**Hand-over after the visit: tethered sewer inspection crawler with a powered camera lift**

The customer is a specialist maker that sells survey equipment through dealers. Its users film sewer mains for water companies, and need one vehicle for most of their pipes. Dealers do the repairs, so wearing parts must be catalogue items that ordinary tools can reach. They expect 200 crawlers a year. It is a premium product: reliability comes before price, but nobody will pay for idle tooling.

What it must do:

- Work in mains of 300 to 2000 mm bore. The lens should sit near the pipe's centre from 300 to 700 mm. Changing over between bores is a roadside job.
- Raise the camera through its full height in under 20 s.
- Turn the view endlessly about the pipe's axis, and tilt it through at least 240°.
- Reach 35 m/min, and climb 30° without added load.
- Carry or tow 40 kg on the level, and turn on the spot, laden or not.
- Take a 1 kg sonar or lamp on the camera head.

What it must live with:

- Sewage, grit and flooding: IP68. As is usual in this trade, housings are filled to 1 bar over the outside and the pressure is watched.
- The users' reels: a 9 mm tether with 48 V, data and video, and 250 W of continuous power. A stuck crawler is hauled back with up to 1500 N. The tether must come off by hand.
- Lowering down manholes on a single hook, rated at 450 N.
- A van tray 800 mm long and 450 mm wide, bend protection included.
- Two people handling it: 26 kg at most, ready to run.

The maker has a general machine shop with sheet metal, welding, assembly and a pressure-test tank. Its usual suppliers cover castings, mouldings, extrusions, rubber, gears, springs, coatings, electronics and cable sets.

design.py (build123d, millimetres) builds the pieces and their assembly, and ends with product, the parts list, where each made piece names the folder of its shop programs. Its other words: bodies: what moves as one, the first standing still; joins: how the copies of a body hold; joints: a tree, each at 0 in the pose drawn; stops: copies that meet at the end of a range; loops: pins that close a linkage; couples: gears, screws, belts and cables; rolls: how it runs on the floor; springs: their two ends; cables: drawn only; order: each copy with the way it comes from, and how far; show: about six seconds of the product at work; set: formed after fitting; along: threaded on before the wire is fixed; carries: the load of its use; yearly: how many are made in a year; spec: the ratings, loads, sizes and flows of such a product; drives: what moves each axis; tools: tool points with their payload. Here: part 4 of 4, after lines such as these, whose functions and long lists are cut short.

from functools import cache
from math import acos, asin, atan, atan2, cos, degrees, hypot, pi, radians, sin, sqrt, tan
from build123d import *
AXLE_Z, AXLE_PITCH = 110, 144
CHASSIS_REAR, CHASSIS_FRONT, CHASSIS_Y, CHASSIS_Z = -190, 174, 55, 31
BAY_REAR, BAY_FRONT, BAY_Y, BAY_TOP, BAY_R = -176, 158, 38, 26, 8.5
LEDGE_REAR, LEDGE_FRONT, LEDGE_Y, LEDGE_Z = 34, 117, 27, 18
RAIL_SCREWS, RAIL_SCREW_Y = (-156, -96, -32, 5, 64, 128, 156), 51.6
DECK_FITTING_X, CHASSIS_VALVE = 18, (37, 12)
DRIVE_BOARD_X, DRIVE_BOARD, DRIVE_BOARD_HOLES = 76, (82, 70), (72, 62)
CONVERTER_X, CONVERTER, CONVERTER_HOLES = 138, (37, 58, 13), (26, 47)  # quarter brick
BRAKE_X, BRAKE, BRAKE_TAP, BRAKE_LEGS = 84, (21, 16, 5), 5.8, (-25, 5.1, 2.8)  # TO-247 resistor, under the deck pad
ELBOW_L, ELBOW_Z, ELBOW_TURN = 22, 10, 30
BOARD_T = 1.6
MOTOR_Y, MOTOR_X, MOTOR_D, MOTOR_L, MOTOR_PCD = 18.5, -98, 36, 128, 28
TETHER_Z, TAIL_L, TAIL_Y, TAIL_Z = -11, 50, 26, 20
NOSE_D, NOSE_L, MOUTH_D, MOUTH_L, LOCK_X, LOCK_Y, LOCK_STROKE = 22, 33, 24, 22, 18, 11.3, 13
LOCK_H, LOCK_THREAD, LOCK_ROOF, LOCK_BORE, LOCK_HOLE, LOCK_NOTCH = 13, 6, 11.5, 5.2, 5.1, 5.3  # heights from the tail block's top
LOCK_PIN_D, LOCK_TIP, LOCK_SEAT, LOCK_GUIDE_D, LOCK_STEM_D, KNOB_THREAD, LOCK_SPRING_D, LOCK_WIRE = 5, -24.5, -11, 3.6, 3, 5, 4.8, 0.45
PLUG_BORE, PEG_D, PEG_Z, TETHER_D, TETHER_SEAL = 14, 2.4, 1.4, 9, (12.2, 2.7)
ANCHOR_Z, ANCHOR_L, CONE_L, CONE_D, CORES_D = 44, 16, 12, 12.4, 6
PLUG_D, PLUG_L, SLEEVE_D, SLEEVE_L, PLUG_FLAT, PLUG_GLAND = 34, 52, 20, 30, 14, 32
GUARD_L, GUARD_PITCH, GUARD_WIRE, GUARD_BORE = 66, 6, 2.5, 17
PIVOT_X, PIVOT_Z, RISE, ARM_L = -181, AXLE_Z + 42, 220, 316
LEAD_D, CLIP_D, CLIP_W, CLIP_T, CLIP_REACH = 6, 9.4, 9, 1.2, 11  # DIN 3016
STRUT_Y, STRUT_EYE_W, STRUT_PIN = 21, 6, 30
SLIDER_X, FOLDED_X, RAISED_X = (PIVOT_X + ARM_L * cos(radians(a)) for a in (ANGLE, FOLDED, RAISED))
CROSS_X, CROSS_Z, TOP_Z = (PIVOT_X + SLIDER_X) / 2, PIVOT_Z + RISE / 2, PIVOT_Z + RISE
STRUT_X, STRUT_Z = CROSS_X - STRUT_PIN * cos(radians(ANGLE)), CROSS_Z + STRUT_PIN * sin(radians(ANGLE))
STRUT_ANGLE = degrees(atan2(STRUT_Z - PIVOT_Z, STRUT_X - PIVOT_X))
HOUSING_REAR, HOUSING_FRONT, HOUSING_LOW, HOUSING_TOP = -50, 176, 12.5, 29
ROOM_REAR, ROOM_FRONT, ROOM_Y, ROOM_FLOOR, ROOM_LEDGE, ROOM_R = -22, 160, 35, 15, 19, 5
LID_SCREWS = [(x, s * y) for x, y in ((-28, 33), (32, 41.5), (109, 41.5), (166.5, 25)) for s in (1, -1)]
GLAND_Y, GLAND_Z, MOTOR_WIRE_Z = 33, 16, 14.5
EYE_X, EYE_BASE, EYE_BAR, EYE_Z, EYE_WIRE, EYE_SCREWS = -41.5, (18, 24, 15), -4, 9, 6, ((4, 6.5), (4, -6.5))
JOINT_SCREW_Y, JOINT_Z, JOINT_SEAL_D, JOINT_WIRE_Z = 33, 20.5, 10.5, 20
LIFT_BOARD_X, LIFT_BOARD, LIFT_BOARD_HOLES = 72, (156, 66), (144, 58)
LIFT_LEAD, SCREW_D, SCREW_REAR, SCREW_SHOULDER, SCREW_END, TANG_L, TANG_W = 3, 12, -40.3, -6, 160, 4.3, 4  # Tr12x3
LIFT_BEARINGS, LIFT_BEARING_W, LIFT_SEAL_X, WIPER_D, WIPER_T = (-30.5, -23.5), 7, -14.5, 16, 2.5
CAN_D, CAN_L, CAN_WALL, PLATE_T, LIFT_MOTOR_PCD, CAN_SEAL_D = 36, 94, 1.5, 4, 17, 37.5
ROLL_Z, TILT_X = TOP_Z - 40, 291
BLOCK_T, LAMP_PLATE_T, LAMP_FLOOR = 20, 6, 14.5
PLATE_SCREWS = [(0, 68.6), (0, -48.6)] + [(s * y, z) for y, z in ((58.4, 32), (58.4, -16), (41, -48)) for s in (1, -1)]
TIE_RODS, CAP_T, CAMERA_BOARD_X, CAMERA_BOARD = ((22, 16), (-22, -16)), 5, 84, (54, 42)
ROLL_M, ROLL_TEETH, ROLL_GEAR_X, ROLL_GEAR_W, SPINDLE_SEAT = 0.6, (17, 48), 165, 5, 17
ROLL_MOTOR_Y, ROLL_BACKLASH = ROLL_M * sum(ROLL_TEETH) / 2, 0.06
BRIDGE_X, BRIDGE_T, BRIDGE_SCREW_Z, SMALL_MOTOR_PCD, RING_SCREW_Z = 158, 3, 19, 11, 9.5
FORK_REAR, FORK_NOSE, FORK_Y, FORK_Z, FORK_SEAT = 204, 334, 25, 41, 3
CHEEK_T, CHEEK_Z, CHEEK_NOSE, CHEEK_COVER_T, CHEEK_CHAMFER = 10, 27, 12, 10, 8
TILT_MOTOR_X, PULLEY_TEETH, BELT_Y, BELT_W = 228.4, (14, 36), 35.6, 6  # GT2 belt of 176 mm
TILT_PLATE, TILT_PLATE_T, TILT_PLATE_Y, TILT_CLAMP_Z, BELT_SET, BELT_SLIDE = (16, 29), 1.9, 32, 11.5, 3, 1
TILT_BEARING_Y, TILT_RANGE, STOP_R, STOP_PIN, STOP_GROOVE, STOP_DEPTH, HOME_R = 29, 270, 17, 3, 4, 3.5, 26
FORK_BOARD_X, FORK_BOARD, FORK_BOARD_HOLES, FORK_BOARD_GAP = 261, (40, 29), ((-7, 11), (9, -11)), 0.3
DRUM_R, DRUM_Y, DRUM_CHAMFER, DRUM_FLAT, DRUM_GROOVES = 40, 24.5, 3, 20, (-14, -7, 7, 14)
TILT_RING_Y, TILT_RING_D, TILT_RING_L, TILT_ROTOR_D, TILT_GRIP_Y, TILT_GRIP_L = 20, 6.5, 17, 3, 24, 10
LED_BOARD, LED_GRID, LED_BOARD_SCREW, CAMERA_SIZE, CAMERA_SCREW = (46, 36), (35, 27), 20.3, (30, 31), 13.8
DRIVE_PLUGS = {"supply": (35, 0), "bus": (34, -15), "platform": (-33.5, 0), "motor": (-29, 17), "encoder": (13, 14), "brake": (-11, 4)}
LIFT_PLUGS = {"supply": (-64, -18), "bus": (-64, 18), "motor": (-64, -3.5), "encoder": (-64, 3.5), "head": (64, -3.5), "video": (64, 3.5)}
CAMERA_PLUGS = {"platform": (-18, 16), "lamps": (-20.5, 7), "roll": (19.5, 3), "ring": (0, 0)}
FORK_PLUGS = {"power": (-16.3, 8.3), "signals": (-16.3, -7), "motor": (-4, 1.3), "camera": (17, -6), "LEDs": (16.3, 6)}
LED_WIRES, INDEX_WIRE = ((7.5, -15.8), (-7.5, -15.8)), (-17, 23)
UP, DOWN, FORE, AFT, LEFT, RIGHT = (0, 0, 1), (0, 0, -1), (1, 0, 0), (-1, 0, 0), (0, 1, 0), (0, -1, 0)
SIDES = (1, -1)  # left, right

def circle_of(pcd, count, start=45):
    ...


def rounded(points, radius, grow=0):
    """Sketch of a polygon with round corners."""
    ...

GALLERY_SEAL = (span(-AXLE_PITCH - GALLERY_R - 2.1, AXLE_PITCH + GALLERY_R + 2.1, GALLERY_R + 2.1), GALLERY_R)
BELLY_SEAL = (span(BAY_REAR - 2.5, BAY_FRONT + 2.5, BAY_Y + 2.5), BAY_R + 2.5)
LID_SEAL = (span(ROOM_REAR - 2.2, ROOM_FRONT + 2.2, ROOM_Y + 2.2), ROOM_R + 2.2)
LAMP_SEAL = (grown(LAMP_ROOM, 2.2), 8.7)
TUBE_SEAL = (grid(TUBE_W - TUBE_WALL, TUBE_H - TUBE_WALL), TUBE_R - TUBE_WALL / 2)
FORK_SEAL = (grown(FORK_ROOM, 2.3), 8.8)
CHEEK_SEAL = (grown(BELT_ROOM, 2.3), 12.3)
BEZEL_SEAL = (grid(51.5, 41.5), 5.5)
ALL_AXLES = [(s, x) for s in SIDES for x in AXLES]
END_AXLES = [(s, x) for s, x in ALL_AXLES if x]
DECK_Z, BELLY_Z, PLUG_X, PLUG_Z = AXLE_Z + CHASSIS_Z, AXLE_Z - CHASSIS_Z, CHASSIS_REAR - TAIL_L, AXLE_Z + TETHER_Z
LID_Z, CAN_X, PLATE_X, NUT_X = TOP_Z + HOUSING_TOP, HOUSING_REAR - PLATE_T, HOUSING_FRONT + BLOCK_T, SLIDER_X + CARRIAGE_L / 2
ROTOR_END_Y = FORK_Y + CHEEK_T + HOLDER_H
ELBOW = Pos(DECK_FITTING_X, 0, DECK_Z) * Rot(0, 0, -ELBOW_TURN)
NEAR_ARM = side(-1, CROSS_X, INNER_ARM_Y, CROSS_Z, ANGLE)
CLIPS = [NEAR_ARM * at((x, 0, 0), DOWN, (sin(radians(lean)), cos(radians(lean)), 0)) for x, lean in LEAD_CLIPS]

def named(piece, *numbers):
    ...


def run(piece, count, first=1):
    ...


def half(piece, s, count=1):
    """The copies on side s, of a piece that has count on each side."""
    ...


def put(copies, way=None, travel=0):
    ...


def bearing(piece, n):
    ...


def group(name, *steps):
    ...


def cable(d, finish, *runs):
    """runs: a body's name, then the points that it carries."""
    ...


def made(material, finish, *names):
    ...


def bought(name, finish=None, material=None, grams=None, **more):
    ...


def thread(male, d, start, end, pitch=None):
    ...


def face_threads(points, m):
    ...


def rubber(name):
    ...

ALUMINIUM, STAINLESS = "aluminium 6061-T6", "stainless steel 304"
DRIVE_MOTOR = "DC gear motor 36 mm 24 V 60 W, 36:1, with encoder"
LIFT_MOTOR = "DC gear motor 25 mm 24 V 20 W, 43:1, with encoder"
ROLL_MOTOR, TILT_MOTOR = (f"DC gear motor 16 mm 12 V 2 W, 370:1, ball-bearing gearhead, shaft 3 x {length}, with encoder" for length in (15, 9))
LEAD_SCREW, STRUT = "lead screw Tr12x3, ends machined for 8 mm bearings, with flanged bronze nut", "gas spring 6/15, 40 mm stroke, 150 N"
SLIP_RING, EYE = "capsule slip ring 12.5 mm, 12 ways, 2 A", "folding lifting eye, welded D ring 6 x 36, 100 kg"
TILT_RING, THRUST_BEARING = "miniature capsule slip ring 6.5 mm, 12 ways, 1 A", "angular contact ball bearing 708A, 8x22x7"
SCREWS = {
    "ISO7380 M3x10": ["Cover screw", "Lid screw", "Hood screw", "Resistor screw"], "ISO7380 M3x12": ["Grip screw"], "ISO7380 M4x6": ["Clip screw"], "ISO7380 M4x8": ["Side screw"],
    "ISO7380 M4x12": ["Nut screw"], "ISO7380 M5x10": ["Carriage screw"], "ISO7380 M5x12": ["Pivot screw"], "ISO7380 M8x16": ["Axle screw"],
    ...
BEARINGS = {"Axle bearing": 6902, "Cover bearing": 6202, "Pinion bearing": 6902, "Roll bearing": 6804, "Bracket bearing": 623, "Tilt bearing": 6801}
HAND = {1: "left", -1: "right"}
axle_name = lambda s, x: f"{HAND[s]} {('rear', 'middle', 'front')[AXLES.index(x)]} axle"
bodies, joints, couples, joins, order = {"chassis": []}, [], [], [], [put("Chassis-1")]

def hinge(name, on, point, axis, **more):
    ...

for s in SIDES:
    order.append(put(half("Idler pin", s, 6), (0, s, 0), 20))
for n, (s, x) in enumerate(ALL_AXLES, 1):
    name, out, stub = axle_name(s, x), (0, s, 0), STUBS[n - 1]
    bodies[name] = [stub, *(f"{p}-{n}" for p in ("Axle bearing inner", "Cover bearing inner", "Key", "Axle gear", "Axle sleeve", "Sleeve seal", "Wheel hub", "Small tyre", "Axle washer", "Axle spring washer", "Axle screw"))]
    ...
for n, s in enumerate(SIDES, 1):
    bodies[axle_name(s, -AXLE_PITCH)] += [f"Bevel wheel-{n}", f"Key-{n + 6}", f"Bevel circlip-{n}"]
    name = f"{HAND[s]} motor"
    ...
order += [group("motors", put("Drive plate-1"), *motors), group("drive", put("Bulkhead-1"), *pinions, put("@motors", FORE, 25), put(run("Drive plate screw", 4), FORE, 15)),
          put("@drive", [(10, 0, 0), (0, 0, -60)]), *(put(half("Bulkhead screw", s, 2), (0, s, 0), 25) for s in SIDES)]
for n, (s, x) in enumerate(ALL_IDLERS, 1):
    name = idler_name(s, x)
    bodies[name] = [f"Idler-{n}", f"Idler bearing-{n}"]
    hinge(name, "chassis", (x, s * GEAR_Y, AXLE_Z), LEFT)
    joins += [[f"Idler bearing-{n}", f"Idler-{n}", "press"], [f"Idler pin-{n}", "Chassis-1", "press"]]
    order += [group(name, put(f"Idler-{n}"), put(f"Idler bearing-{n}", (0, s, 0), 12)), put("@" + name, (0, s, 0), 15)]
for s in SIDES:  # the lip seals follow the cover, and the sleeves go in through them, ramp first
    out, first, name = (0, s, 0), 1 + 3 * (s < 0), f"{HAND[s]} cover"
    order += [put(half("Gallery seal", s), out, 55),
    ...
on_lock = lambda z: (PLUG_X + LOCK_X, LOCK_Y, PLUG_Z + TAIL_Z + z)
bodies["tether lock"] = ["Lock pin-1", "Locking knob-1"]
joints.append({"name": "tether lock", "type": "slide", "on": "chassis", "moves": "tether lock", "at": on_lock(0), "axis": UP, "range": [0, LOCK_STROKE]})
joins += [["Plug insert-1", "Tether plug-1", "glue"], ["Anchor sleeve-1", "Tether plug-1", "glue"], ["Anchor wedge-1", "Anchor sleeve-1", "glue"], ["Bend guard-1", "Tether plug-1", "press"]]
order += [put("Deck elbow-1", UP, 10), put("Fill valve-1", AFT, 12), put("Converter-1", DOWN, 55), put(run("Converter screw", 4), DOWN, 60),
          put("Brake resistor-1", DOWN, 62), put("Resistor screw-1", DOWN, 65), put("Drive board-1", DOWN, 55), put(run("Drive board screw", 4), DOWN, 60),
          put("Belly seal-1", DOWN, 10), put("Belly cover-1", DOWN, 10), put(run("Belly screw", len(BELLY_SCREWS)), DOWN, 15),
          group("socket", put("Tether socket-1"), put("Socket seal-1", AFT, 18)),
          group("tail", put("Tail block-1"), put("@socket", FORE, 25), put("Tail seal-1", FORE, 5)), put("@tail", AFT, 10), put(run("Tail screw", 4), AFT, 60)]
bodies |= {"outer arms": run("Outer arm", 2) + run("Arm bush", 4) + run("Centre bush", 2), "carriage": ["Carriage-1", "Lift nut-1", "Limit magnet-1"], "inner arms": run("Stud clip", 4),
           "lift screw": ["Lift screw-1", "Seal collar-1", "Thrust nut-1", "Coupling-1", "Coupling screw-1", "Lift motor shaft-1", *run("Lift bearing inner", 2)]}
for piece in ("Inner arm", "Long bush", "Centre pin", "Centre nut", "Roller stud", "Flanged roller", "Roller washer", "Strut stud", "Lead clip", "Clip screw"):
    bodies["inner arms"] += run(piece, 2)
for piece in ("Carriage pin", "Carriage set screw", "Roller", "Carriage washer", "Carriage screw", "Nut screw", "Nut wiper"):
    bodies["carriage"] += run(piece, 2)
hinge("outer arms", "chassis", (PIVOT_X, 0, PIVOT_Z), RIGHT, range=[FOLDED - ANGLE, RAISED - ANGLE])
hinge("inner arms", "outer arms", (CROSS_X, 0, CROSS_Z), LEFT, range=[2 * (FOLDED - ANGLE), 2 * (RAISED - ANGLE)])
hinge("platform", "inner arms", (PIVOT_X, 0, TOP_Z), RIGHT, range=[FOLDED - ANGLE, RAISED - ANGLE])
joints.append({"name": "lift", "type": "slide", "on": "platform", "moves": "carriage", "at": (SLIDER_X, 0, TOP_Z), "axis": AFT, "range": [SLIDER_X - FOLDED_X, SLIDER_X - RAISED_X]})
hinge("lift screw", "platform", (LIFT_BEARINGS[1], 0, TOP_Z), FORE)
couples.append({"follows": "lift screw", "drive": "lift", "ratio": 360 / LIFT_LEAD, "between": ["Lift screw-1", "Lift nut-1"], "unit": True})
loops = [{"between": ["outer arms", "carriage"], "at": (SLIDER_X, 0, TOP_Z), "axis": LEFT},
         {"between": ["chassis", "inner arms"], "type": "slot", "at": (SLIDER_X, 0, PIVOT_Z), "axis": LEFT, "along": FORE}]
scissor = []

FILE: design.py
for n, s in enumerate(SIDES, 1):
    out, back, strut, y = (0, s, 0), (0, -s, 0), f"{HAND[s]} strut", s * (STRUT_Y + STRUT_EYE_W / 2)
    bodies |= {strut: [f"Strut body-{n}"], strut + " rod": [f"Strut rod-{n}"]}
    hinge(strut, "chassis", (PIVOT_X, y, PIVOT_Z), RIGHT, range=[-41, 6])
    joints.append({"name": strut + " rod", "type": "slide", "on": strut, "moves": strut + " rod", "at": (PIVOT_X, y, PIVOT_Z),
                   "axis": (cos(radians(STRUT_ANGLE)), 0, sin(radians(STRUT_ANGLE))), "range": [-30, 7]})
    loops.append({"between": ["inner arms", strut + " rod"], "at": (STRUT_X, y, STRUT_Z), "axis": LEFT})
    bushes = half("Arm bush", s, 2)
    joins += [*([bush, f"Outer arm-{n}", "press"] for bush in [*bushes, f"Centre bush-{n}"]), [f"Long bush-{n}", f"Inner arm-{n}", "press"],
              *([f"{p}-{n}", f"Inner arm-{n}", "stake"] for p in ("Roller stud", "Strut stud"))]
    clips = [put(run("Lead clip", 2), back, 12), put(run("Clip screw", 2), back, 14)] if s < 0 else []  # with the dark lead in them, at its marks
    order += [group(f"{HAND[s]} inner arm", put(f"Inner arm-{n}"), put(f"Roller stud-{n}", out, 8), put(f"Strut stud-{n}", back, 8), put(f"Long bush-{n}", out, 8), *clips,
                    put([f"Strut body-{n}", f"Strut rod-{n}"], back, 12), put(f"Stud clip-{n + 2}", FORE, 12)),
              group(f"{HAND[s]} outer arm", put(f"Outer arm-{n}"), put(bushes, out, 8), put(f"Centre bush-{n}", back, 8))]
    scissor += [put(f"Strut sleeve-{n}", out, 22), put(f"@{HAND[s]} outer arm", out, 14), put(f"Centre pin-{n}", out, 24), put(f"Centre nut-{n}", back, 12), put(f"Flanged roller-{n}", out, 10),
                put(f"{HAND[s].title()} rail-1", out, 10), put(f"Pivot screw-{n}", out, 15), put(f"Roller washer-{n}", out, 6), put(f"Stud clip-{n}", UP, 16)]
order += [group("scissor", put("@left inner arm"), put(["Base shaft-1", "Top shaft-1"], RIGHT, 30), put("@right inner arm", RIGHT, 30), *scissor),
          put("@scissor", UP, 50), put(run("Rail screw", 2 * len(RAIL_SCREWS)), UP, 25)]

# Camera drum and fork
bodies |= {"drum": ["Drum-1", "Stop pin-1", "Trunnion grommet-1", "Tilt slip ring-1", "Home magnet-2", "Bezel-1", "Bezel seal-1", "Lens window-1", "Lens gasket-1", "LED board-1", "Zoom camera-1", "Camera pad-1", "Drum pulley-1",
                    *run("Tilt bearing inner", 2), *run("Bezel screw", 4), *run("LED glass", 4), *run("LED board screw", 2), *run("Camera screw", 2)],
           "fork": ["Fork base-1", "Home magnet-1", "Spindle-1", "Spindle seal-1", "Roll gear-1", "Roll set screw-1", "Roll circlip-1", "Slip ring rotor-1", "Rotor sleeve-1",
                    "Tilt plate-1", "Tilt motor-1", "Tilt belt-1", "Fork board-1", "Tilt slip ring rotor-1", "Tilt rotor sleeve-1", "Ring holder-1", *run("Cheek cover screw", 8),
                    *(c for p in ("Roll bearing inner", "Fork seal", "Cheek", "Cheek seal", "Cheek cover", "Tilt bearing", "Tilt seal", "Tilt motor screw", "Tilt clamp screw",
                                  "Fork board washer", "Fork board screw", "Holder screw") for c in run(p, 2)),
                    *(c for p in ("Spindle screw", "Cheek dowel", "Cheek screw", "Long cheek cover screw") for c in run(p, 4))],
           "roll motor": ["Roll motor shaft-1", "Roll pinion-1", "Bracket bearing inner-1"], "tilt motor": ["Tilt motor shaft-1", "Motor pulley-1"], "eye": ["Eye ring-1"]}
TILT_ENDS = [-90 - TILT_RANGE / 2, -90 + TILT_RANGE / 2]
hinge("camera roll", "platform", (PLATE_X, 0, ROLL_Z), FORE, moves="fork")
hinge("camera tilt", "fork", (TILT_X, 0, ROLL_Z), RIGHT, moves="drum", range=TILT_ENDS)
hinge("roll motor", "platform", (BRIDGE_X, ROLL_MOTOR_Y, ROLL_Z), FORE)
hinge("tilt motor", "fork", (TILT_MOTOR_X, TILT_PLATE_Y, ROLL_Z), RIGHT)
hinge("eye", "platform", (EYE_X + EYE_BAR, 0, LID_Z + EYE_Z), LEFT, range=[0, 180], holds_by="hand")
couples += [{"follows": "roll motor", "drive": "camera roll", "ratio": -ROLL_TEETH[1] / ROLL_TEETH[0], "between": ["Roll pinion-1", "Roll gear-1"]},
            {"follows": "tilt motor", "drive": "camera tilt", "between": ["Motor pulley-1", "Drum pulley-1"], "belt": "Tilt belt-1"}]
# The D bores of the pulleys and the roll pinion carry the torque, and retaining compound only keeps them in place; it also holds the bracket's bearing on the roll motor's shaft, and seals the lift screw's collar.
# Slit silicone sleeves grip both slip rings' rotors, and a slit grommet the tilt ring's body; the slits let the roll tube's air on into fork and drum.
# The LED board and the brake resistor lie on thermal paste.
joins += [*([glass, "Bezel-1", "glue"] for glass in ["Lens window-1", *run("LED glass", 4)]), *([glass, "Lamp plate-1", "glue"] for glass in run("Lamp glass", 6)),
          ["Lens gasket-1", "Lens window-1", "glue"], ["Camera pad-1", "Zoom camera-1", "glue"], ["Home magnet-1", "Fork base-1", "glue"], ["Home magnet-2", "Drum-1", "glue"],
          *([pin, "Fork base-1", "press"] for pin in run("Cheek dowel", 4)), *([piece, "Drum-1", "press"] for piece in ("Stop pin-1", "Trunnion grommet-1")),
          ["Motor pulley-1", "Tilt motor shaft-1", "glue"], ["Drum pulley-1", "Drum-1", "glue"], ["Roll pinion-1", "Roll motor shaft-1", "glue"],
          ["Bracket bearing-1", "Pinion bracket-1", "press"], ["Bracket bearing inner-1", "Roll motor shaft-1", "glue"],
          *(["Rotor sleeve-1", other, "press"] for other in ("Slip ring rotor-1", "Spindle-1")), ["Roll seal-1", "Lamp plate-1", "press"], ["End bush-1", "Lamp block-1", "press"],
          ["Plate grommet-1", "Motor plate-1", "press"], ["Lamp grommet-1", "Lamp block-1", "press"], ["Lift seal-1", "Housing-1", "press"], ["Seal collar-1", "Lift screw-1", "glue"],
          ["Limit magnet-1", "Carriage-1", "glue"], ["Trunnion grommet-1", "Tilt slip ring-1", "press"], *(["Tilt rotor sleeve-1", other, "press"] for other in ("Tilt slip ring rotor-1", "Ring holder-1")),
          *([f"{a}-{n}", b.format(n), "press"] for n in (1, 2) for a, b in (("Tilt bearing", "Cheek-{}"), ("Tilt seal", "Cheek-{}"), ("Tilt bearing inner", "Drum-1"),
            ("Roll bearing", "Lamp block-1"), ("Lift bearing inner", "Lift screw-1"), ("Nut wiper", "Lift nut-1")))]
order += [group("camera", put("LED board-1"), put("Zoom camera-1", DOWN, 15), put(run("Camera screw", 2), UP, 15), put("Camera pad-1", DOWN, 5)),
          group("bezel", put("Bezel-1"), put(["Lens window-1", *run("LED glass", 4)], UP, 14), put("Lens gasket-1", DOWN, 14)),
          group("tilt ring", put(["Tilt slip ring-1", "Tilt slip ring rotor-1"]), put("Trunnion grommet-1", RIGHT, 18)),
          group("drum", put("Drum-1"), put("Stop pin-1", LEFT, 6), put("Home magnet-2", RIGHT, 6), put("@camera", UP, 52), put(run("LED board screw", 2), UP, 15),
                put("@tilt ring", RIGHT, 18), put("Bezel seal-1", UP, 15), put("@bezel", UP, 15), put(run("Bezel screw", 4), UP, 22)),
          group("left cheek", put("Cheek-1"), put(bearing("Tilt bearing", 1), RIGHT, 12), put("Tilt seal-1", RIGHT, 6), put("@drum", RIGHT, 20)),
          group("right cheek", put("Cheek-2"), put(bearing("Tilt bearing", 2), LEFT, 12), put("Tilt seal-2", LEFT, 6)),
          group("fork", put("Fork base-1"), put("Home magnet-1", AFT, 6), *(step for s in SIDES for step in (
                    put(half("Cheek dowel", s, 2), (0, s, 0), 10), put(half("Fork seal", s), (0, s, 0), 8), put(f"@{HAND[s]} cheek", (0, s, 0), 70 if s > 0 else 20), put(half("Cheek screw", s, 2), (0, s, 0), 20))),
                put("Spindle seal-1", AFT, 8), put("Spindle-1", AFT, 8), put(run("Spindle screw", 4), AFT, 15)),
          group("tilt drive", put("Tilt plate-1"), put(["Tilt motor-1", "Tilt motor shaft-1"], RIGHT, 14), put(run("Tilt motor screw", 2), LEFT, 10)),
          group("belt", put("Tilt belt-1"), put("Motor pulley-1", [(25, 0, 0), (0, 10, 0)]))]
# The fork stays open until the slip ring's plugs have come through it. The belt slides on over the flangeless drum pulley, and the clamp screws hold the motor once it is drawn back.
CLOSE_FORK = [put(run("Fork board washer", 2), RIGHT, 5), put("Fork board-1", RIGHT, 10), put(run("Fork board screw", 2), RIGHT, 12),
              put("Tilt rotor sleeve-1", RIGHT, 5), put("Ring holder-1", RIGHT, 8), put(run("Holder screw", 2), RIGHT, 12),
              put("@tilt drive", LEFT, 55), put("Drum pulley-1", LEFT, 10), put("@belt", LEFT, 10), put(run("Tilt clamp screw", 2), LEFT, 14),
              *(step for s in SIDES for step in (put(half("Cheek seal", s), (0, s, 0), 12), put(half("Cheek cover", s), (0, s, 0), 12),
                                                 put(half("Long cheek cover screw", s, 2) + half("Cheek cover screw", s, 4), (0, s, 0), 30)))]

# Head and platform
HEAD = [put("Lamp block-1"), put(bearing("Roll bearing", 1), AFT, 12), put(bearing("Roll bearing", 2), FORE, 12), put("End bush-1", AFT, 8), put("Lamp board-1", FORE, 10), put("Lamp grommet-1", AFT, 8),
        put(run("Lamp board screw", 4), FORE, 14), put("Lamp seal-1", FORE, 5), put("Lamp plate-1", FORE, 5), put(run("Lamp glass", 6) + ["Roll seal-1"], FORE, 8),
        put(run("Plate screw", len(PLATE_SCREWS)), FORE, 15), put("@fork", FORE, 45), put("Roll gear-1", AFT, 18), put("Roll set screw-1", LEFT, 8), put("Roll circlip-1", AFT, 6),
        put("@bridge", [(0, 3, 0), (-25, 0, 0)]), put(run("Bridge screw", 2), AFT, 28), put("@slip ring", AFT, 18), put(run("Slip ring screw", 2), AFT, 8), *CLOSE_FORK,
        put(run("Tie rod", 2), AFT, 12), put(named("Board nut", 1, 2), AFT, 48), put("Camera board-1", AFT, 45),
        put(named("Board nut", 3, 4), AFT, 44), put("Tube seal-1", AFT, 140), put("Roll tube-1", AFT, 140), put("@cap", AFT, 15), put(run("Sealing washer", 2), AFT, 8),
        put(run("Dome nut", 2), AFT, 8), put("Joint seal-1", AFT, 5)]
PLATFORM = [put("Housing-1"), put("Lift seal-1", AFT, 45), put(bearing("Lift bearing", 2), AFT, 36), put(bearing("Lift bearing", 1), AFT, 30), put("@carriage", FORE, 45),
            put("Thrust nut-1", AFT, 24), put("Thrust sleeve-1", AFT, 24), put("Can seal-1", AFT, 5), put("@lift motor", AFT, 18), put("Can seal-2", AFT, 90), put("Motor can-1", AFT, 90),
            put(run("Can screw", 4), AFT, 20), put(run("Gland", 2), AFT, 12), put("Lift board-1", UP, 15), put(run("Lift board screw", 4), UP, 18), put("@head", FORE, 150),
            put(run("Joint screw", 2), FORE, 36), *(put(half("Lug screw", s), [(-18, 0, 0), (0, 40 * s, 0)]) for s in SIDES),
            put("Lid seal-1", UP, 5), put("Lid-1", UP, 10), put(run("Lid screw", len(LID_SCREWS)), UP, 15)]
HOOD = [put("Hood-1", UP, 30), *(put(half("Hood screw", s), (0, s, 0), 15) for s in SIDES), put(["Eye base-1", "Eye ring-1"], UP, 15), put(run("Eye screw", 2), UP, 26)]
UPPER_RAILS = [step for n, s in enumerate(SIDES, 1) for step in (
    put(f"Carriage pin-{n}", (0, s, 0), 22), put(f"Carriage set screw-{n}", [(-9, 0, 0), (0, 0, -70), (0, 60 * s, 0)]), put(f"Roller-{n}", (0, s, 0), 6), put(f"Upper rail-{n}", (0, s, 0), 8),
    put(half("Side screw", s, 2) + [f"Pivot screw-{n + 2}"], (0, s, 0), 15), put(f"Carriage washer-{n}", (0, s, 0), 5), put(f"Carriage screw-{n}", (0, s, 0), 14))]
CAP = [put("End cap-1"), put("Tube seal-2", FORE, 6), put("Fill valve-2", AFT, 10)]
RING = [put(["Slip ring-1", "Slip ring rotor-1"]), put("Rotor sleeve-1", FORE, 12)]
BRACKET = [put("Pinion bracket-1"), put(bearing("Bracket bearing", 1), AFT, 16)]
BRIDGE = [put("Roll bridge-1"), put(["Roll motor-1", "Roll motor shaft-1"], AFT, 20), put(run("Roll motor screw", 2), FORE, 20), put("Roll pinion-1", FORE, 12),
          put("@bracket", FORE, 16), put(run("Bracket screw", 2), AFT, 12)]
LIFT_DRIVE = [put("Motor plate-1"), put(["Lift motor-1", "Lift motor shaft-1"], AFT, 22), put(run("Lift motor screw", 2), FORE, 12), put("Plate grommet-1", FORE, 6),
              put("Coupling-1", FORE, 12), put("Coupling screw-1", LEFT, 8)]
moving = {c for body in bodies.values() for c in body}
bodies["platform"] = ["Top shaft-1"] + [c for step in HEAD + PLATFORM + HOOD + UPPER_RAILS + CAP + RING + BRACKET + BRIDGE + LIFT_DRIVE for c in step["put"] if c[0] != "@" and c not in moving]
order += [group("bracket", *BRACKET), group("bridge", *BRIDGE), group("slip ring", *RING), group("cap", *CAP), group("head", *HEAD), group("lift motor", *LIFT_DRIVE),
          group("carriage", put("Carriage-1"), put("Limit magnet-1", UP, 5), put(["Lift screw-1", "Lift nut-1"], FORE, 110), put(run("Nut screw", 2), FORE, 15),
                put("Nut wiper-1", AFT, 85), put("Nut wiper-2", FORE, 110), put("Seal collar-1", AFT, 40)),  # the nut is packed with waterproof grease between its wipers
          group("platform", *PLATFORM), put("@platform", UP, 110), *UPPER_RAILS, *HOOD]

# Wheels and tether
for n, (s, x) in enumerate(ALL_AXLES, 1):
    order += [group(f"small wheel {n}", put(f"Wheel hub-{n}"), put(f"Small tyre-{n}", (0, s, 0), 40)),  # the tyre is vulcanised on
              put(f"@small wheel {n}", (0, s, 0), 45), put(f"Axle washer-{n}", (0, s, 0), 5), put(f"Axle spring washer-{n}", (0, s, 0), 5), put(f"Axle screw-{n}", (0, s, 0), 20)]
for n, (s, x) in enumerate(END_AXLES, 1):
    out, name, screws, ties = (0, s, 0), f"wheel {n}", run("Rim screw", 4, 4 * n - 3), run("Rim tie screw", 4, 4 * n - 3)
    bodies[axle_name(s, x)] += [f"Extender-{n}", f"Inner rim-{n}", f"Outer rim-{n}", f"Tyre-{n}", *screws, *ties]
    joins.append([f"Tyre-{n}", f"Inner rim-{n}", "press"])  # the beads are tight on their seats, and the air presses them against both flanges
    order += [group(name, put(f"Extender-{n}"), put(f"Inner rim-{n}", out, 45), put(f"Tyre-{n}", out, 60), put(f"Outer rim-{n}", out, 45), put(ties, (0, -s, 0), 60)),
              put("@" + name, out, 15), put(screws, out, 100)]
order += [group("plug", put("Tether plug-1"), put("Tether seal-1", FORE, 105), put("Anchor sleeve-1", FORE, 100), put("Anchor wedge-1", FORE, 95), put("Lead socket-1", UP, 12),
                put("Plug insert-1", FORE, 18), put("Plug seal-1", FORE, 10), put("Bend guard-1", AFT, 18)),
          group("lock", put("Lock body-1"), put("Lock spring-1", DOWN, 20), put("Lock pin-1", DOWN, 32), put("Locking knob-1", UP, 8)),
          put("@plug", AFT, 40), put("@lock", UP, 32), put("Lead plug-1", UP, 10)]

# Cables
DRIVE_PLUG_Z, LIFT_PLUG_Z, CAMERA_PLUG_X = AXLE_Z + LEDGE_Z - BOARD_T, ROOM_LEDGE + BOARD_T + 2.5, CAMERA_BOARD_X + BOARD_T + 1
GLAND_X, COIL_R, COIL_TURNS = PLUG_X - PLUG_GLAND, 17, 3
drive_plug = lambda name, drop, s=1: (DRIVE_BOARD_X + DRIVE_PLUGS[name][0], -s * DRIVE_PLUGS[name][1], DRIVE_PLUG_Z - drop)
lift_plug = lambda name, away: (LIFT_BOARD_X + LIFT_PLUGS[name][0] + away, LIFT_PLUGS[name][1], LIFT_PLUG_Z)
camera_plug = lambda name, away: (CAMERA_PLUG_X + away, *CAMERA_PLUGS[name])
over = lambda z, *points: [(x, y, z + h) for x, y, h in points]
bay = lambda *points: over(AXLE_Z, *points)
in_drum = lambda *points: [(TILT_X + y, z, ROLL_Z + x) for x, y, z in points]
trunk = lambda y: [(CHASSIS_REAR, y, PLUG_Z), (BAY_REAR, y, PLUG_Z), *bay((-150, y, -17), (-120, y, -25.5), (-95, y, -26), (40, y, -26))]
to_gland = lambda s: over(TOP_Z + GLAND_Z, *((x, s * GLAND_Y, 0) for x in (-92, HOUSING_REAR - 22, HOUSING_REAR + 8)))
from_gland = lambda s, name: over(TOP_Z, (HOUSING_REAR + 8, s * GLAND_Y, GLAND_Z), (-24, s * GLAND_Y, GLAND_Z + 0.5), (-15, s * 29, 19.5), (-7.5, s * 22, 22.8), lift_plug(name, -7), lift_plug(name, 0))
from_ring = lambda z: [(BRIDGE_X + 14.1, 0, z), (200, 0, z), (210, 0, z)]
fork_plug = lambda name, away, out=2: (FORK_BOARD_X + FORK_PLUGS[name][0] + away, -FORK_Y - CHEEK_T - FORK_BOARD_GAP - BOARD_T - out, FORK_PLUGS[name][1])
placed = lambda place, *points: [(place * Pos(p)).position for p in points]
in_clip = lambda k: placed(CLIPS[k], *((CLIP_REACH, s * CLIP_W / 2, CLIP_D / 2) for s in SIDES))
TILT_WAYS = [(name, FORK_PLUGS[name][1] + pitch * ((count - 1) / 2 - k), out) for name, count, pitch, out in (("LEDs", 4, 1.25, 2), ("camera", 5, 0.8, 1.2)) for k in range(count)]
LOW_TURN = [(GLAND_X + x, y, PLUG_Z + z) for x, y, z in ((6, -4, 52), (22, -15, 53), (32, -28, 38), (26, -39, 20), (9, -44, 16), (-4, -41, 31), (-3, -31, 51))]
COIL = [(GLAND_X + 2 + 3 * k - COIL_R * cos(k * pi / 4), -COIL_R * sin(k * pi / 4), PLUG_Z + 54 + 5.75 * k) for k in range(2, 8 * COIL_TURNS - 1)]
CORES = "black plastic"
cables = [
    cable(TETHER_D, "black rubber", ("chassis", (PLUG_X - ANCHOR_Z - CONE_L, 0, PLUG_Z), (PLUG_X - PLUG_L - SLEEVE_L - GUARD_L, 0, PLUG_Z))),  # it runs on for 120 m to the reel
    cable(6.5, "yellow rubber", ("chassis", *over(PLUG_Z + PLUG_FLAT, (GLAND_X, 0, 13), (GLAND_X, 0, 24)), *LOW_TURN, *COIL), ("platform", (-165, 24, TOP_Z - 45), (-135, 29, TOP_Z), *to_gland(1))),
    # Two clips hold the dark lead to the right inner arm. Its loops are set to 155 from the elbow and 195 to the gland, so that they roll inboard of the arms, in bends of 22 or more.
    cable(LEAD_D, "dark blue rubber", ("chassis", *placed(ELBOW, (10 - ELBOW_L, 0, ELBOW_Z), (-ELBOW_L, 0, ELBOW_Z)), *over(DECK_Z, (-19, 18, 10.5), (-38, 19, 14), (-54.5, 13.5, 21.5))),
          ("inner arms", *over(DECK_Z, (-65, 2.5, 34), (-67.5, -9.5, 48.5), (-63, -20, 64), (-54.5, -26.5, 80)), *in_clip(0),
           *placed(NEAR_ARM, *((x, y, -CLIP_D / 2) for x, y in ((22.5, 20.5), (7, 26), (-9.5, 23.5), (-25, 17.5)))), *in_clip(1), *over(TOP_Z, (-118.5, -28.5, -59), (-140, -28.5, -48))),
          ("platform", *over(TOP_Z, (-156, -28, -29.5), (-158, -28, -6), (-143.5, -30, 13), (-120.5, -32, 20), (-96, -33, 18.5)), *to_gland(-1)[1:])),
    # chassis
    cable(CORES_D, CORES, ("chassis", (PLUG_X + NOSE_L - 14, 0, PLUG_Z), (PLUG_X - ANCHOR_Z - CONE_L, 0, PLUG_Z))),
    cable(3, CORES, ("chassis", *over(PLUG_Z, (GLAND_X, 0, CORES_D / 2), (GLAND_X, 0, PLUG_FLAT)))),
    cable(4, "red plastic", ("chassis", *trunk(2.2), *bay((100, 6, -25), (CONVERTER_X - 6, 12, -17), (CONVERTER_X + 6, 14, -3), (CONVERTER_X + 6, 14, LEDGE_Z - CONVERTER[2])))),
    cable(3, CORES, ("chassis", *trunk(-2.2), *bay((70, -1, -24), (100, 11, -12)), drive_plug("bus", 12), drive_plug("bus", 1))),
    cable(4, "red plastic", ("chassis", *bay((CONVERTER_X, -10, LEDGE_Z - CONVERTER[2]), (CONVERTER_X, -10, -1), (124.5, -5, -15)), drive_plug("supply", 17), drive_plug("supply", 1))),
    *(cable(4, "red plastic", ("chassis", drive_plug("motor", 1, s), drive_plug("motor", 10, s), *bay((43, -s * 17.5, -3.5), (33, -s * MOTOR_Y, -8), (MOTOR_X + MOTOR_L, -s * MOTOR_Y, -8))))
      for s in SIDES),
    *(cable(3, CORES, ("chassis", drive_plug("encoder", 1, s), drive_plug("encoder", 14, s), *bay((75, -s * 20, -10), (50, -s * 26, -9), (MOTOR_X + MOTOR_L, -s * 26, -7)))) for s in SIDES),
    *(cable(1.8, colour, ("chassis", *bay((BRAKE_X + BRAKE_LEGS[0], s * BRAKE_LEGS[1], BAY_TOP - BRAKE_LEGS[2]), (52, 4 * s - 2.5, 23.2), (40, s - 8, 23), (32.5, s - 8, 16), (33.5, s - 8, 5), (42, s - 8, -4),
                                          (56, 1.5 * s - 6, -7)), *((x, y + 2.5 * s, z) for x, y, z in (drive_plug("brake", 17), drive_plug("brake", 1)))))
      for s, colour in zip(SIDES, (CORES, "red plastic"))),
    cable(3.5, "red plastic", ("chassis", drive_plug("platform", 3), (30, 0, DRIVE_PLUG_Z - 3), *bay((21.5, 0, 17), (DECK_FITTING_X, 0, 25.5)), (DECK_FITTING_X, 0, DECK_Z + 6))),
    # platform
    cable(3, CORES, ("platform", *from_gland(1, "bus"))),
    cable(3, "red plastic", ("platform", *from_gland(-1, "supply"))),
    *(cable(1.6, colour, ("platform", *over(TOP_Z, (-134, y, 11.5), (-126, y, 14), (-110, y, MOTOR_WIRE_Z), (-60, y, MOTOR_WIRE_Z), (-23, y, MOTOR_WIRE_Z), (-14.5, y, 18.5),
                                            lift_plug(name, -12), lift_plug(name, 0))))
      for name, y, colour in (("motor", -0.8, "red plastic"), ("encoder", 0.8, CORES))),
    *(cable(1.6, colour, ("platform", *over(TOP_Z, lift_plug(name, 0), lift_plug(name, 10), (ROOM_FRONT, y, JOINT_WIRE_Z + 0.8), (HOUSING_FRONT + 2, y, JOINT_WIRE_Z + 0.8)),
                          *over(ROLL_Z, *((u, v + y, w) for u, v, w in ((184.5, -0.8, 58.2), (187, -3.5, 52), (187, -10.5, 37), (187, -17.5, 21.5), (185, -20.2, 16.5), (182, -21, 14.9), (176, -21, 14.8),
                                                                        (160, -21, 14.8), camera_plug("platform", 12), camera_plug("platform", 0))))))
      for name, y, colour in (("head", -0.8, "red plastic"), ("video", 0.8, CORES))),
    # head
    cable(1.6, "red plastic", ("platform", *over(ROLL_Z, camera_plug("lamps", 0), camera_plug("lamps", 12), (165, -21.5, 12), (176, -21, 12.75), (183, -21, 12.75), (HOUSING_FRONT + LAMP_FLOOR, -21.5, 12.2)))),
    cable(2.4, CORES, ("platform", *over(ROLL_Z, camera_plug("roll", 0), camera_plug("roll", 10), (BRIDGE_X - 47, ROLL_MOTOR_Y, 3)))),
    cable(3.5, CORES, ("platform", *over(ROLL_Z, camera_plug("ring", 0), camera_plug("ring", 20), (BRIDGE_X - 23, 0, 0)))),
    *(cable(2.2, colour, ("fork", *over(ROLL_Z, *from_ring(k * 1.8), (216.5, -2.2, k * 3.6), (220, -8, k * 6.3), (223, -17, k * 6.2), (226.5, -26, k * 5.2), (229.5, -33.5, k * 5.2),
                                        (234.5, -38, k * 6.3), fork_plug(name, -3.5), fork_plug(name, 0))))
      for name, k, colour in (("power", 1, "red plastic"), ("signals", -1, CORES))),
    cable(1.6, CORES, ("fork", *over(ROLL_Z, (TILT_MOTOR_X + 3, TILT_PLATE_Y - 47, 1), (232, -25, 1.2), (233.5, -33.5, 1.3), (238.5, -38, 1.3), fork_plug("motor", -6, 1.2), fork_plug("motor", 0, 1.2)))),
    *(cable(0.6, "red plastic" if name == "LEDs" else CORES,
            ("fork", *over(ROLL_Z, (TILT_X + u, -ROTOR_END_Y, v), (TILT_X + u - 0.7, -ROTOR_END_Y - 1.8, v + 0.05 * z), (TILT_X + u / 2 - 4, -ROTOR_END_Y - 2.5, 0.5 * z),
                           *((*fork_plug(name, away, out + rise)[:2], k * z) for away, rise, k in ((5.5, 1.6, 0.9), (2.5, 0, 1), (0, 0, 1))))))
      for (name, z, out), (u, v) in zip(TILT_WAYS, circle_of(2.1, len(TILT_WAYS), 18))),
    cable(1.7, CORES, ("drum", *in_drum((-1.1, 0, -TILT_RING_Y), (-1.1, 0, -CAMERA_SIZE[1] / 2)))),
    *(cable(0.8, colour, ("drum", *in_drum((1, lane, -TILT_RING_Y), (1.5, lane, -18.4), (3.5, 1.5 * lane, -16.9), (6.5, u / 2.5, -16.5), (13, 0.85 * u, -16.5), (DRUM_FLAT - BOARD_T, u, -16.1))))
      for x, _ in LED_WIRES for u, lane, colour in ((x + 1.8, x / 9 + 0.42, "red plastic"), (x - 1.8, x / 9 - 0.42, CORES))),
]

product = {
    "name": "Sewer inspection crawler with scissor lift and roll-and-tilt camera",
    "yearly": 200,
    "pieces": {
        **made(ALUMINIUM, "aluminium", "Chassis", "Side cover", "Belly cover", "Bulkhead", "Drive plate", "Tether plug", "Wheel hub", "Carriage", "Housing", "Lid", "Motor plate",
               "Thrust sleeve", "Lamp block", "Lamp plate", "End cap", "Roll bridge", "Pinion bracket", "Fork base", "Cheek", "Cheek cover", "Ring holder", "Drum", "Bezel"),
        "Outer rim": {"folder": "outer_rim", "material": ALUMINIUM, "finish": "aluminium", "inside": "black paint"},
        **made(ALUMINIUM, "black paint", "Extender", "Inner rim", "Motor can"),
        **made("aluminium 6063-T6", "aluminium", "Roll tube"),
        **made("aluminium 5052-H32", "aluminium", "Hood"),
        **made(STAINLESS, "stainless steel", "Axle", "Drive axle", "Grip", "Left rail", "Right rail", "Upper rail", "Outer arm", "Inner arm", "Base shaft", "Top shaft",
               "Centre pin", "Carriage pin", "Seal collar", "Coupling", "Spindle", "Tilt plate", "Anchor sleeve", "Anchor wedge", "Axle sleeve", "Lock pin", "Lock spring"),
        "Lock body": {"folder": "lock_body", "material": STAINLESS, "finish": "stainless steel", "threads": [thread(True, 8, [0, 0, -1.5], [0, 0, -LOCK_THREAD], 1)]},
        "Tail block": {"folder": "tail_block", "material": ALUMINIUM, "finish": "aluminium",
                       "threads": [thread(False, 8, *([-LOCK_Y, TAIL_Z - depth, TAIL_L - LOCK_X] for depth in (0, 7.5)), 1)]},

        **{name: piece | {"set": True} for name, piece in made(STAINLESS, "stainless steel", "Roller stud", "Strut stud").items()},
        **made("steel C45", "blackened steel", "Axle gear", "Idler"),
        **made("brass C360", "brass", "Roll gear"),
        **made("phosphor bronze", "bronze", "Roller", "Flanged roller"),
        **made("acetal (POM)", "black plastic", "Arm bush", "Centre bush", "Long bush", "Strut sleeve", "End bush"),
        **made("rubber NR", "black rubber", "Small tyre"),
        **made("FR4", "green plastic", "Drive board", "Lift board", "Camera board", "Lamp board", "Fork board", "LED board"),
        **{piece: bought(size, "stainless steel", STAINLESS) for size, pieces in SCREWS.items() for piece in pieces},
        **{piece + part: bought(f"BEARING {size}") for piece, size in BEARINGS.items() for part in ("", " inner")},
        **{"Lift bearing" + part: bought(THRUST_BEARING, "steel", "bearing steel 100Cr6", grams) for part, grams in (("", 9), (" inner", 3))},
        "Idler bearing": bought("drawn cup needle roller bearing HK0808, 8x12x8", "steel", "bearing steel 100Cr6", 2.7),
        "Idler pin": bought("hardened dowel pin ISO 8734 8x18", "steel", "bearing steel 100Cr6"),
        **{piece: rubber(f"O-ring, 1.5 mm NBR cord, {rounded(*path).face().outer_wire().length:.0f} mm round") for piece, path in {
            "Gallery seal": GALLERY_SEAL, "Belly seal": BELLY_SEAL, "Lid seal": LID_SEAL, "Lamp seal": LAMP_SEAL, "Tube seal": TUBE_SEAL, "Fork seal": FORK_SEAL,
            "Cheek seal": CHEEK_SEAL, "Bezel seal": BEZEL_SEAL}.items()},
        **{piece: rubber(f"ORING {size}") for piece, size in {"Sleeve seal": "15x1.5", "Tail seal": "24x1.5", "Socket seal": "13.5x1.5", "Plug seal": "18x2", "Tether seal": "9x2", "Can seal": "36x1.5", "Joint seal": "9x1.5", "Spindle seal": "16x1.5"}.items()},
        **{piece: rubber(f"rotary shaft lip seal {size} NBR, pressure type with dust lip") for piece, size in {"Axle seal": "20x30x5", "Lift seal": "12x19x5", "Roll seal": "22x32x5", "Tilt seal": "14x21x3"}.items()},
        "Plate grommet": rubber("slit sleeve grommet 3.4 x 4.95 x 4"),
        "Lamp grommet": rubber("slit sleeve grommet 4.4 x 6.15 x 5"),
        "Trunnion grommet": rubber("slit sleeve grommet 6.4 x 8.15 x 10"),
        "Tilt rotor sleeve": bought("silicone tube 3 x 5, 2.2 long, slit", "white plastic", "silicone"),
        "Rotor sleeve": bought("silicone tube 8 x 12, 8 long, slit", "white plastic", "silicone"),
        "Nut wiper": bought("felt ring 12 x 16 x 2.5", "grey plastic", "felt"),
        "Lens gasket": bought("self-adhesive black foam ring 16 x 22 x 3", "black rubber", "foam"),
        "Camera pad": bought("self-adhesive thermal gap pad 26 x 26 x 2, 3 W/mK", "grey plastic", "silicone"),
        "Tyre": bought("pneumatic tyre 9x3.50-4 with inner tube and bent valve", "black rubber", "rubber NR", 720),
        "Drive motor": bought(DRIVE_MOTOR, "blackened steel", "steel", 600, threads=face_threads(circle_of(MOTOR_PCD, 4), 3)),
        "Drive motor shaft": bought(DRIVE_MOTOR, "steel", "steel", 20),
        "Lift motor": bought(LIFT_MOTOR, "steel", "steel", 180, threads=face_threads(circle_of(LIFT_MOTOR_PCD, 2, 0), 2.5)),
        "Lift motor shaft": bought(LIFT_MOTOR, "steel", "steel", 3),
        **{name: bought(unit, "steel", "steel", 42, threads=face_threads(circle_of(SMALL_MOTOR_PCD, 2, 90), 2)) for name, unit in (("Roll motor", ROLL_MOTOR), ("Tilt motor", TILT_MOTOR))},
        "Roll motor shaft": bought(ROLL_MOTOR, "steel", "steel", 1.3),
        "Tilt motor shaft": bought(TILT_MOTOR, "steel", "steel", 1),
        "Roll pinion": bought("motor pinion, module 0.6, 17 teeth, 7 wide, hardened, D bore 3", "blackened steel", "steel"),
        "Bevel pinion": bought("bevel gear, module 1.5, 15 teeth, hardened, hub ground to 15 m5, D bore 8", "blackened steel", "steel"),
        "Bevel wheel": bought("bevel gear, module 1.5, 30 teeth, hardened", "blackened steel", "steel"),
        "Key": bought("parallel key DIN 6885 A 5x5x12", "steel", "steel C45"),
        "Bevel circlip": bought("circlip DIN 471 15x1", "blackened steel", "spring steel", flexible=True),
        "Roll circlip": bought("circlip DIN 471 17x1", "blackened steel", "spring steel", flexible=True),
        "Stud clip": bought("DIN6799 6", "stainless steel", "stainless spring steel 301", flexible=True),
        "Axle washer": bought("washer ISO 7093 8.4x24x2", "stainless steel", STAINLESS),
        "Axle spring washer": bought("conical spring washer DIN 6796 8.4x18x2, 2.6 high when free", "stainless steel", "stainless spring steel 301"),
        "Lead clip": bought("rubber-lined P-clip DIN 3016, 6 mm, band 9, M4", "black rubber", STAINLESS, 3),
        "Carriage washer": bought("washer ISO 7094 5.5x18x2", "stainless steel", STAINLESS),
        "Roller washer": bought("washer ISO 7092 8.4x15x1.6", "stainless steel", STAINLESS),
        "Fork board washer": bought("NYLON M2", "white plastic"),
        "Sealing washer": bought("NYLON M4", "white plastic"),
        "Converter": bought("DC-DC converter module 36-75 V to 24 V 400 W, quarter brick", "black plastic", "aluminium", 90),
        "Brake resistor": bought("thick-film power resistor TO-247, 3.3 ohm, 100 W, insulated base", "black plastic", "PA6", 6),
        "Gland": bought("GLAND M12", "black plastic"),
        "Lead socket": bought("bulkhead connector M12x1 IP68, 4 poles, with sealing ring", "chrome", "brass", 12,
                              threads=[thread(True, 12, [0, 0, 0], [0, 0, -8]), thread(True, 12, [0, 0, 3.5], [0, 0, 11.5], 1)]),
        "Lead plug": bought("moulded cable plug M12x1 IP68, 4 poles", "black plastic", "PA6", 8, threads=[thread(False, 12, [0, 0, 4], [0, 0, 11.5], 1)]),
        "Deck elbow": bought("right-angle bulkhead connector M12 IP68, 2 poles, 4 A, with sealing ring", "chrome", "brass", 30, threads=[thread(True, 12, [0, 0, 0], [0, 0, -5])]),
        "Fill valve": bought("Schrader fill valve M8x1 with cap and sealing ring", "chrome", "brass", 9, threads=[thread(True, 8, [0, 0, 0], [0, 0, -6.5], 1)]),
        "Tether socket": bought("keyed bulkhead socket 16 mm with flatted flange, potted, IP68 unmated, 6 poles, 10 A", "brass", "brass", 20),
        "Plug insert": bought("keyed plug insert 14 mm, 6 poles, 10 A", "black plastic", "PA6", 4),
        "Bend guard": bought("spiral bend guard 17 x 66", "stainless steel", "stainless spring steel 301", flexible=True),
        "Locking knob": bought("knob 15 x 10 with M3 insert", "black plastic", "PA6", 2.5, threads=[thread(False, LOCK_STEM_D, [0, 0, 0], [0, 0, KNOB_THREAD + 1])]),
        "Strut body": bought(STRUT, "black paint", "steel", 60),
        "Strut rod": bought(STRUT, "blackened steel", "steel", 28),
        "Lift screw": bought(LEAD_SCREW, "stainless steel", STAINLESS, threads=[thread(True, 8, [0, 0, SCREW_REAR + TANG_L], [0, 0, LIFT_BEARINGS[0] + 2], 1)]),
        "Thrust nut": bought("prevailing-torque lock nut M8x1, all metal, thin", "stainless steel", STAINLESS, threads=[thread(False, 8, [0, 0, 0], [0, 0, 5], 1)]),
        "Lift nut": bought(LEAD_SCREW, "bronze", "phosphor bronze"),
        "Limit magnet": bought("MAGNET 6x3"),
        "Home magnet": bought("MAGNET 8x3"),
        "Eye base": bought(EYE, "stainless steel", STAINLESS),
        "Eye ring": bought(EYE, "stainless steel", STAINLESS),
        "Slip ring": bought(SLIP_RING, "black plastic", "PA6", 8),
        "Slip ring rotor": bought(SLIP_RING, "black plastic", "PA6", 3),
        "Tilt slip ring": bought(TILT_RING, "black plastic", "PA6", 2),
        "Tilt slip ring rotor": bought(TILT_RING, "black plastic", "PA6", 0.3),
        "Motor pulley": bought("timing pulley GT2, 14 teeth, D bore 3", "aluminium", "aluminium"),
        "Drum pulley": bought("timing pulley GT2, 36 teeth, no flanges, D bore 12", "aluminium", "aluminium"),
        "Tilt belt": bought("timing belt GT2 176 x 6", "black rubber", "rubber CR"),
        "Zoom camera": bought("block camera, 1/4 inch CCD, 10x zoom, 12 V 3 W", "black plastic", "ABS", 85, threads=face_threads([(0, s * CAMERA_SCREW) for s in SIDES], 2)),
        "Lens window": bought("toughened glass window 26 x 26 x 2", "clear", "glass"),
        "LED glass": bought("glass light rod 7 x 10", "clear", "glass"),
        "Lamp glass": bought("glass window 14 x 2", "clear", "glass"),
    },
    "bodies": bodies,
    "joins": joins,
    "joints": joints,
    "loops": loops,
    "couples": couples,
    "stops": [{"joint": "lift", "at": SLIDER_X - FOLDED_X, "between": ["Lift nut-1", "End bush-1"]}, {"joint": "lift", "at": SLIDER_X - RAISED_X, "between": ["Roller-1", "Upper rail-1"]},
              *({"joint": "camera tilt", "at": end, "between": ["Stop pin-1", "Cheek-1"]} for end in TILT_ENDS),
              {"joint": "tether lock", "at": 0, "between": ["Locking knob-1", "Lock body-1"]}, {"joint": "tether lock", "at": LOCK_STROKE, "between": ["Lock pin-1", "Lock body-1"]}],
    "springs": [{"copy": "Lock spring-1", "from": ["tether lock", on_lock(LOCK_SEAT)], "to": ["chassis", on_lock(LOCK_ROOF)]}],
    "rolls": {"along": FORE, "wheels": [[axle_name(s, x), f"Tyre-{n}"] for n, (s, x) in enumerate(END_AXLES, 1)]},
    "drives": [
        *({"joint": axle_name(s, -AXLE_PITCH), "by": [f"Drive motor-{n}", f"Drive motor shaft-{n}"], "rated": 8, "peak": 14, "speed": 305} for n, s in enumerate(SIDES, 1)),
        {"joint": "lift", "by": ["Lift motor-1", "Lift motor shaft-1"], "rated": 500, "peak": 900, "speed": 8},
        {"joint": "camera roll", "by": ["Roll motor-1", "Roll motor shaft-1"], "rated": 1, "peak": 1.5, "speed": 36},
        {"joint": "camera tilt", "by": ["Tilt motor-1", "Tilt motor shaft-1"], "rated": 0.3, "peak": 0.6, "speed": 36},  # at its current limit: the motor stalls before the belt jumps
    ],
    "tools": [{"on": "Fork base-1", "at": (TILT_X, 0, ROLL_Z), "payload_kg": 1}],
    # Supply: 48 V at the plug, 8 A at most. The reel makes up the tether's drop and holds its fuse, and its emergency stop cuts it; each controller's watchdog halts its motors when commands cease.
    #   48 V    tether > plug > socket > converter
    #   24 V    16 A from the converter > drive board (15 A fuse) > dark lead (4 A fuse) > lift board > head harness (2 A fuse) > camera board > slip ring > fork board
    #   12 V    1 A from the camera board: roll and tilt motors, zoom camera
    #   15 V    1 A from the camera board: lamp board
    #   3.3 V   from a regulator on each of the three control boards and on the fork board: controller, encoders, sensors
    # Drive motors (3.3 A, 6 A peak): a DRV8873 each on the drive board, with a motor lead and an encoder lead. Inclinometer and pressure sensor: on that board.
    # Braking: the converter takes nothing back, so a chopper on the drive board puts the brake resistor (3.3 ohm, 7.8 A, by its own lead) across the 24 V rail at 25.8 V, and off at 25.3 V.
    # Lift motor (1.2 A, 2.5 A peak) and its encoder: DRV8871 on the lift board, with a motor lead and an encoder lead. Pressure sensor and two reeds: on that board;
    #   a reed closes about 12 mm before the carriage's end and slows the motor, which runs on to the stop; it stays closed there, so the end is known at power-up too.
    # Roll motor (0.17 A, 0.25 A peak) and its encoder: DRV8871 on the camera board. A Hall switch on the lamp board sees the fork's magnet when the head is level.
    # Lamp board (0.35 A): its dimmer on the camera board, lamp lead.
    # Tilt motor (limited to 0.11 A) and its encoder: DRV8871 on the camera board > slip ring > fork board, whose Hall switch sees the drum's magnet when the lens looks ahead.
    # Zoom camera (0.25 A): slip ring > fork board > tilt slip ring > camera lead. No lead twists with the tilt.
    # LED board: 0.9 A of constant current from the fork board > tilt slip ring (two ways each for go and return) > LED lead; a thermistor beside the LEDs turns it down when hot.
    # these four 10 W emitters take 11 W together, which the drum can shed
    # Every lead ends in keyed plugs that pass its holes: 4.2 x 1.4 at the lift board and from the lamp board, 10 x 4.2 through the spindle, 6.3 x 4.2 through the trunnion and its bearing.
    # RS-485 goes to the drive board by the socket; RS-485 and video go to the platform by the coiled lead. No holding brakes, no fan.
    "cables": cables,
    "order": order,
    "show": [
        {"move": {"lift": -80, "camera tilt": -90}, "seconds": 1.5},
        {"light": True, "move": {"roll": 300}, "seconds": 1.5},
        {"move": {"lift": 15}, "seconds": 1.5},
        {"move": {"camera tilt": 0}, "seconds": 0.7},
        {"move": {"camera roll": 360}, "seconds": 2},
    ],
    "carries": [{"on": ["Chassis-1"], "newtons": 400}],
    "spec": {"grams": 21000, "volts": 48, "watts": 250, "ip": 68,
             "loads": [{"on": "Anchor wedge-1", "newtons": 1500, "way": AFT}, {"on": "Eye base-1", "newtons": 450, "way": UP}, {"in": "Chassis-1", "bar": 1}]},
}
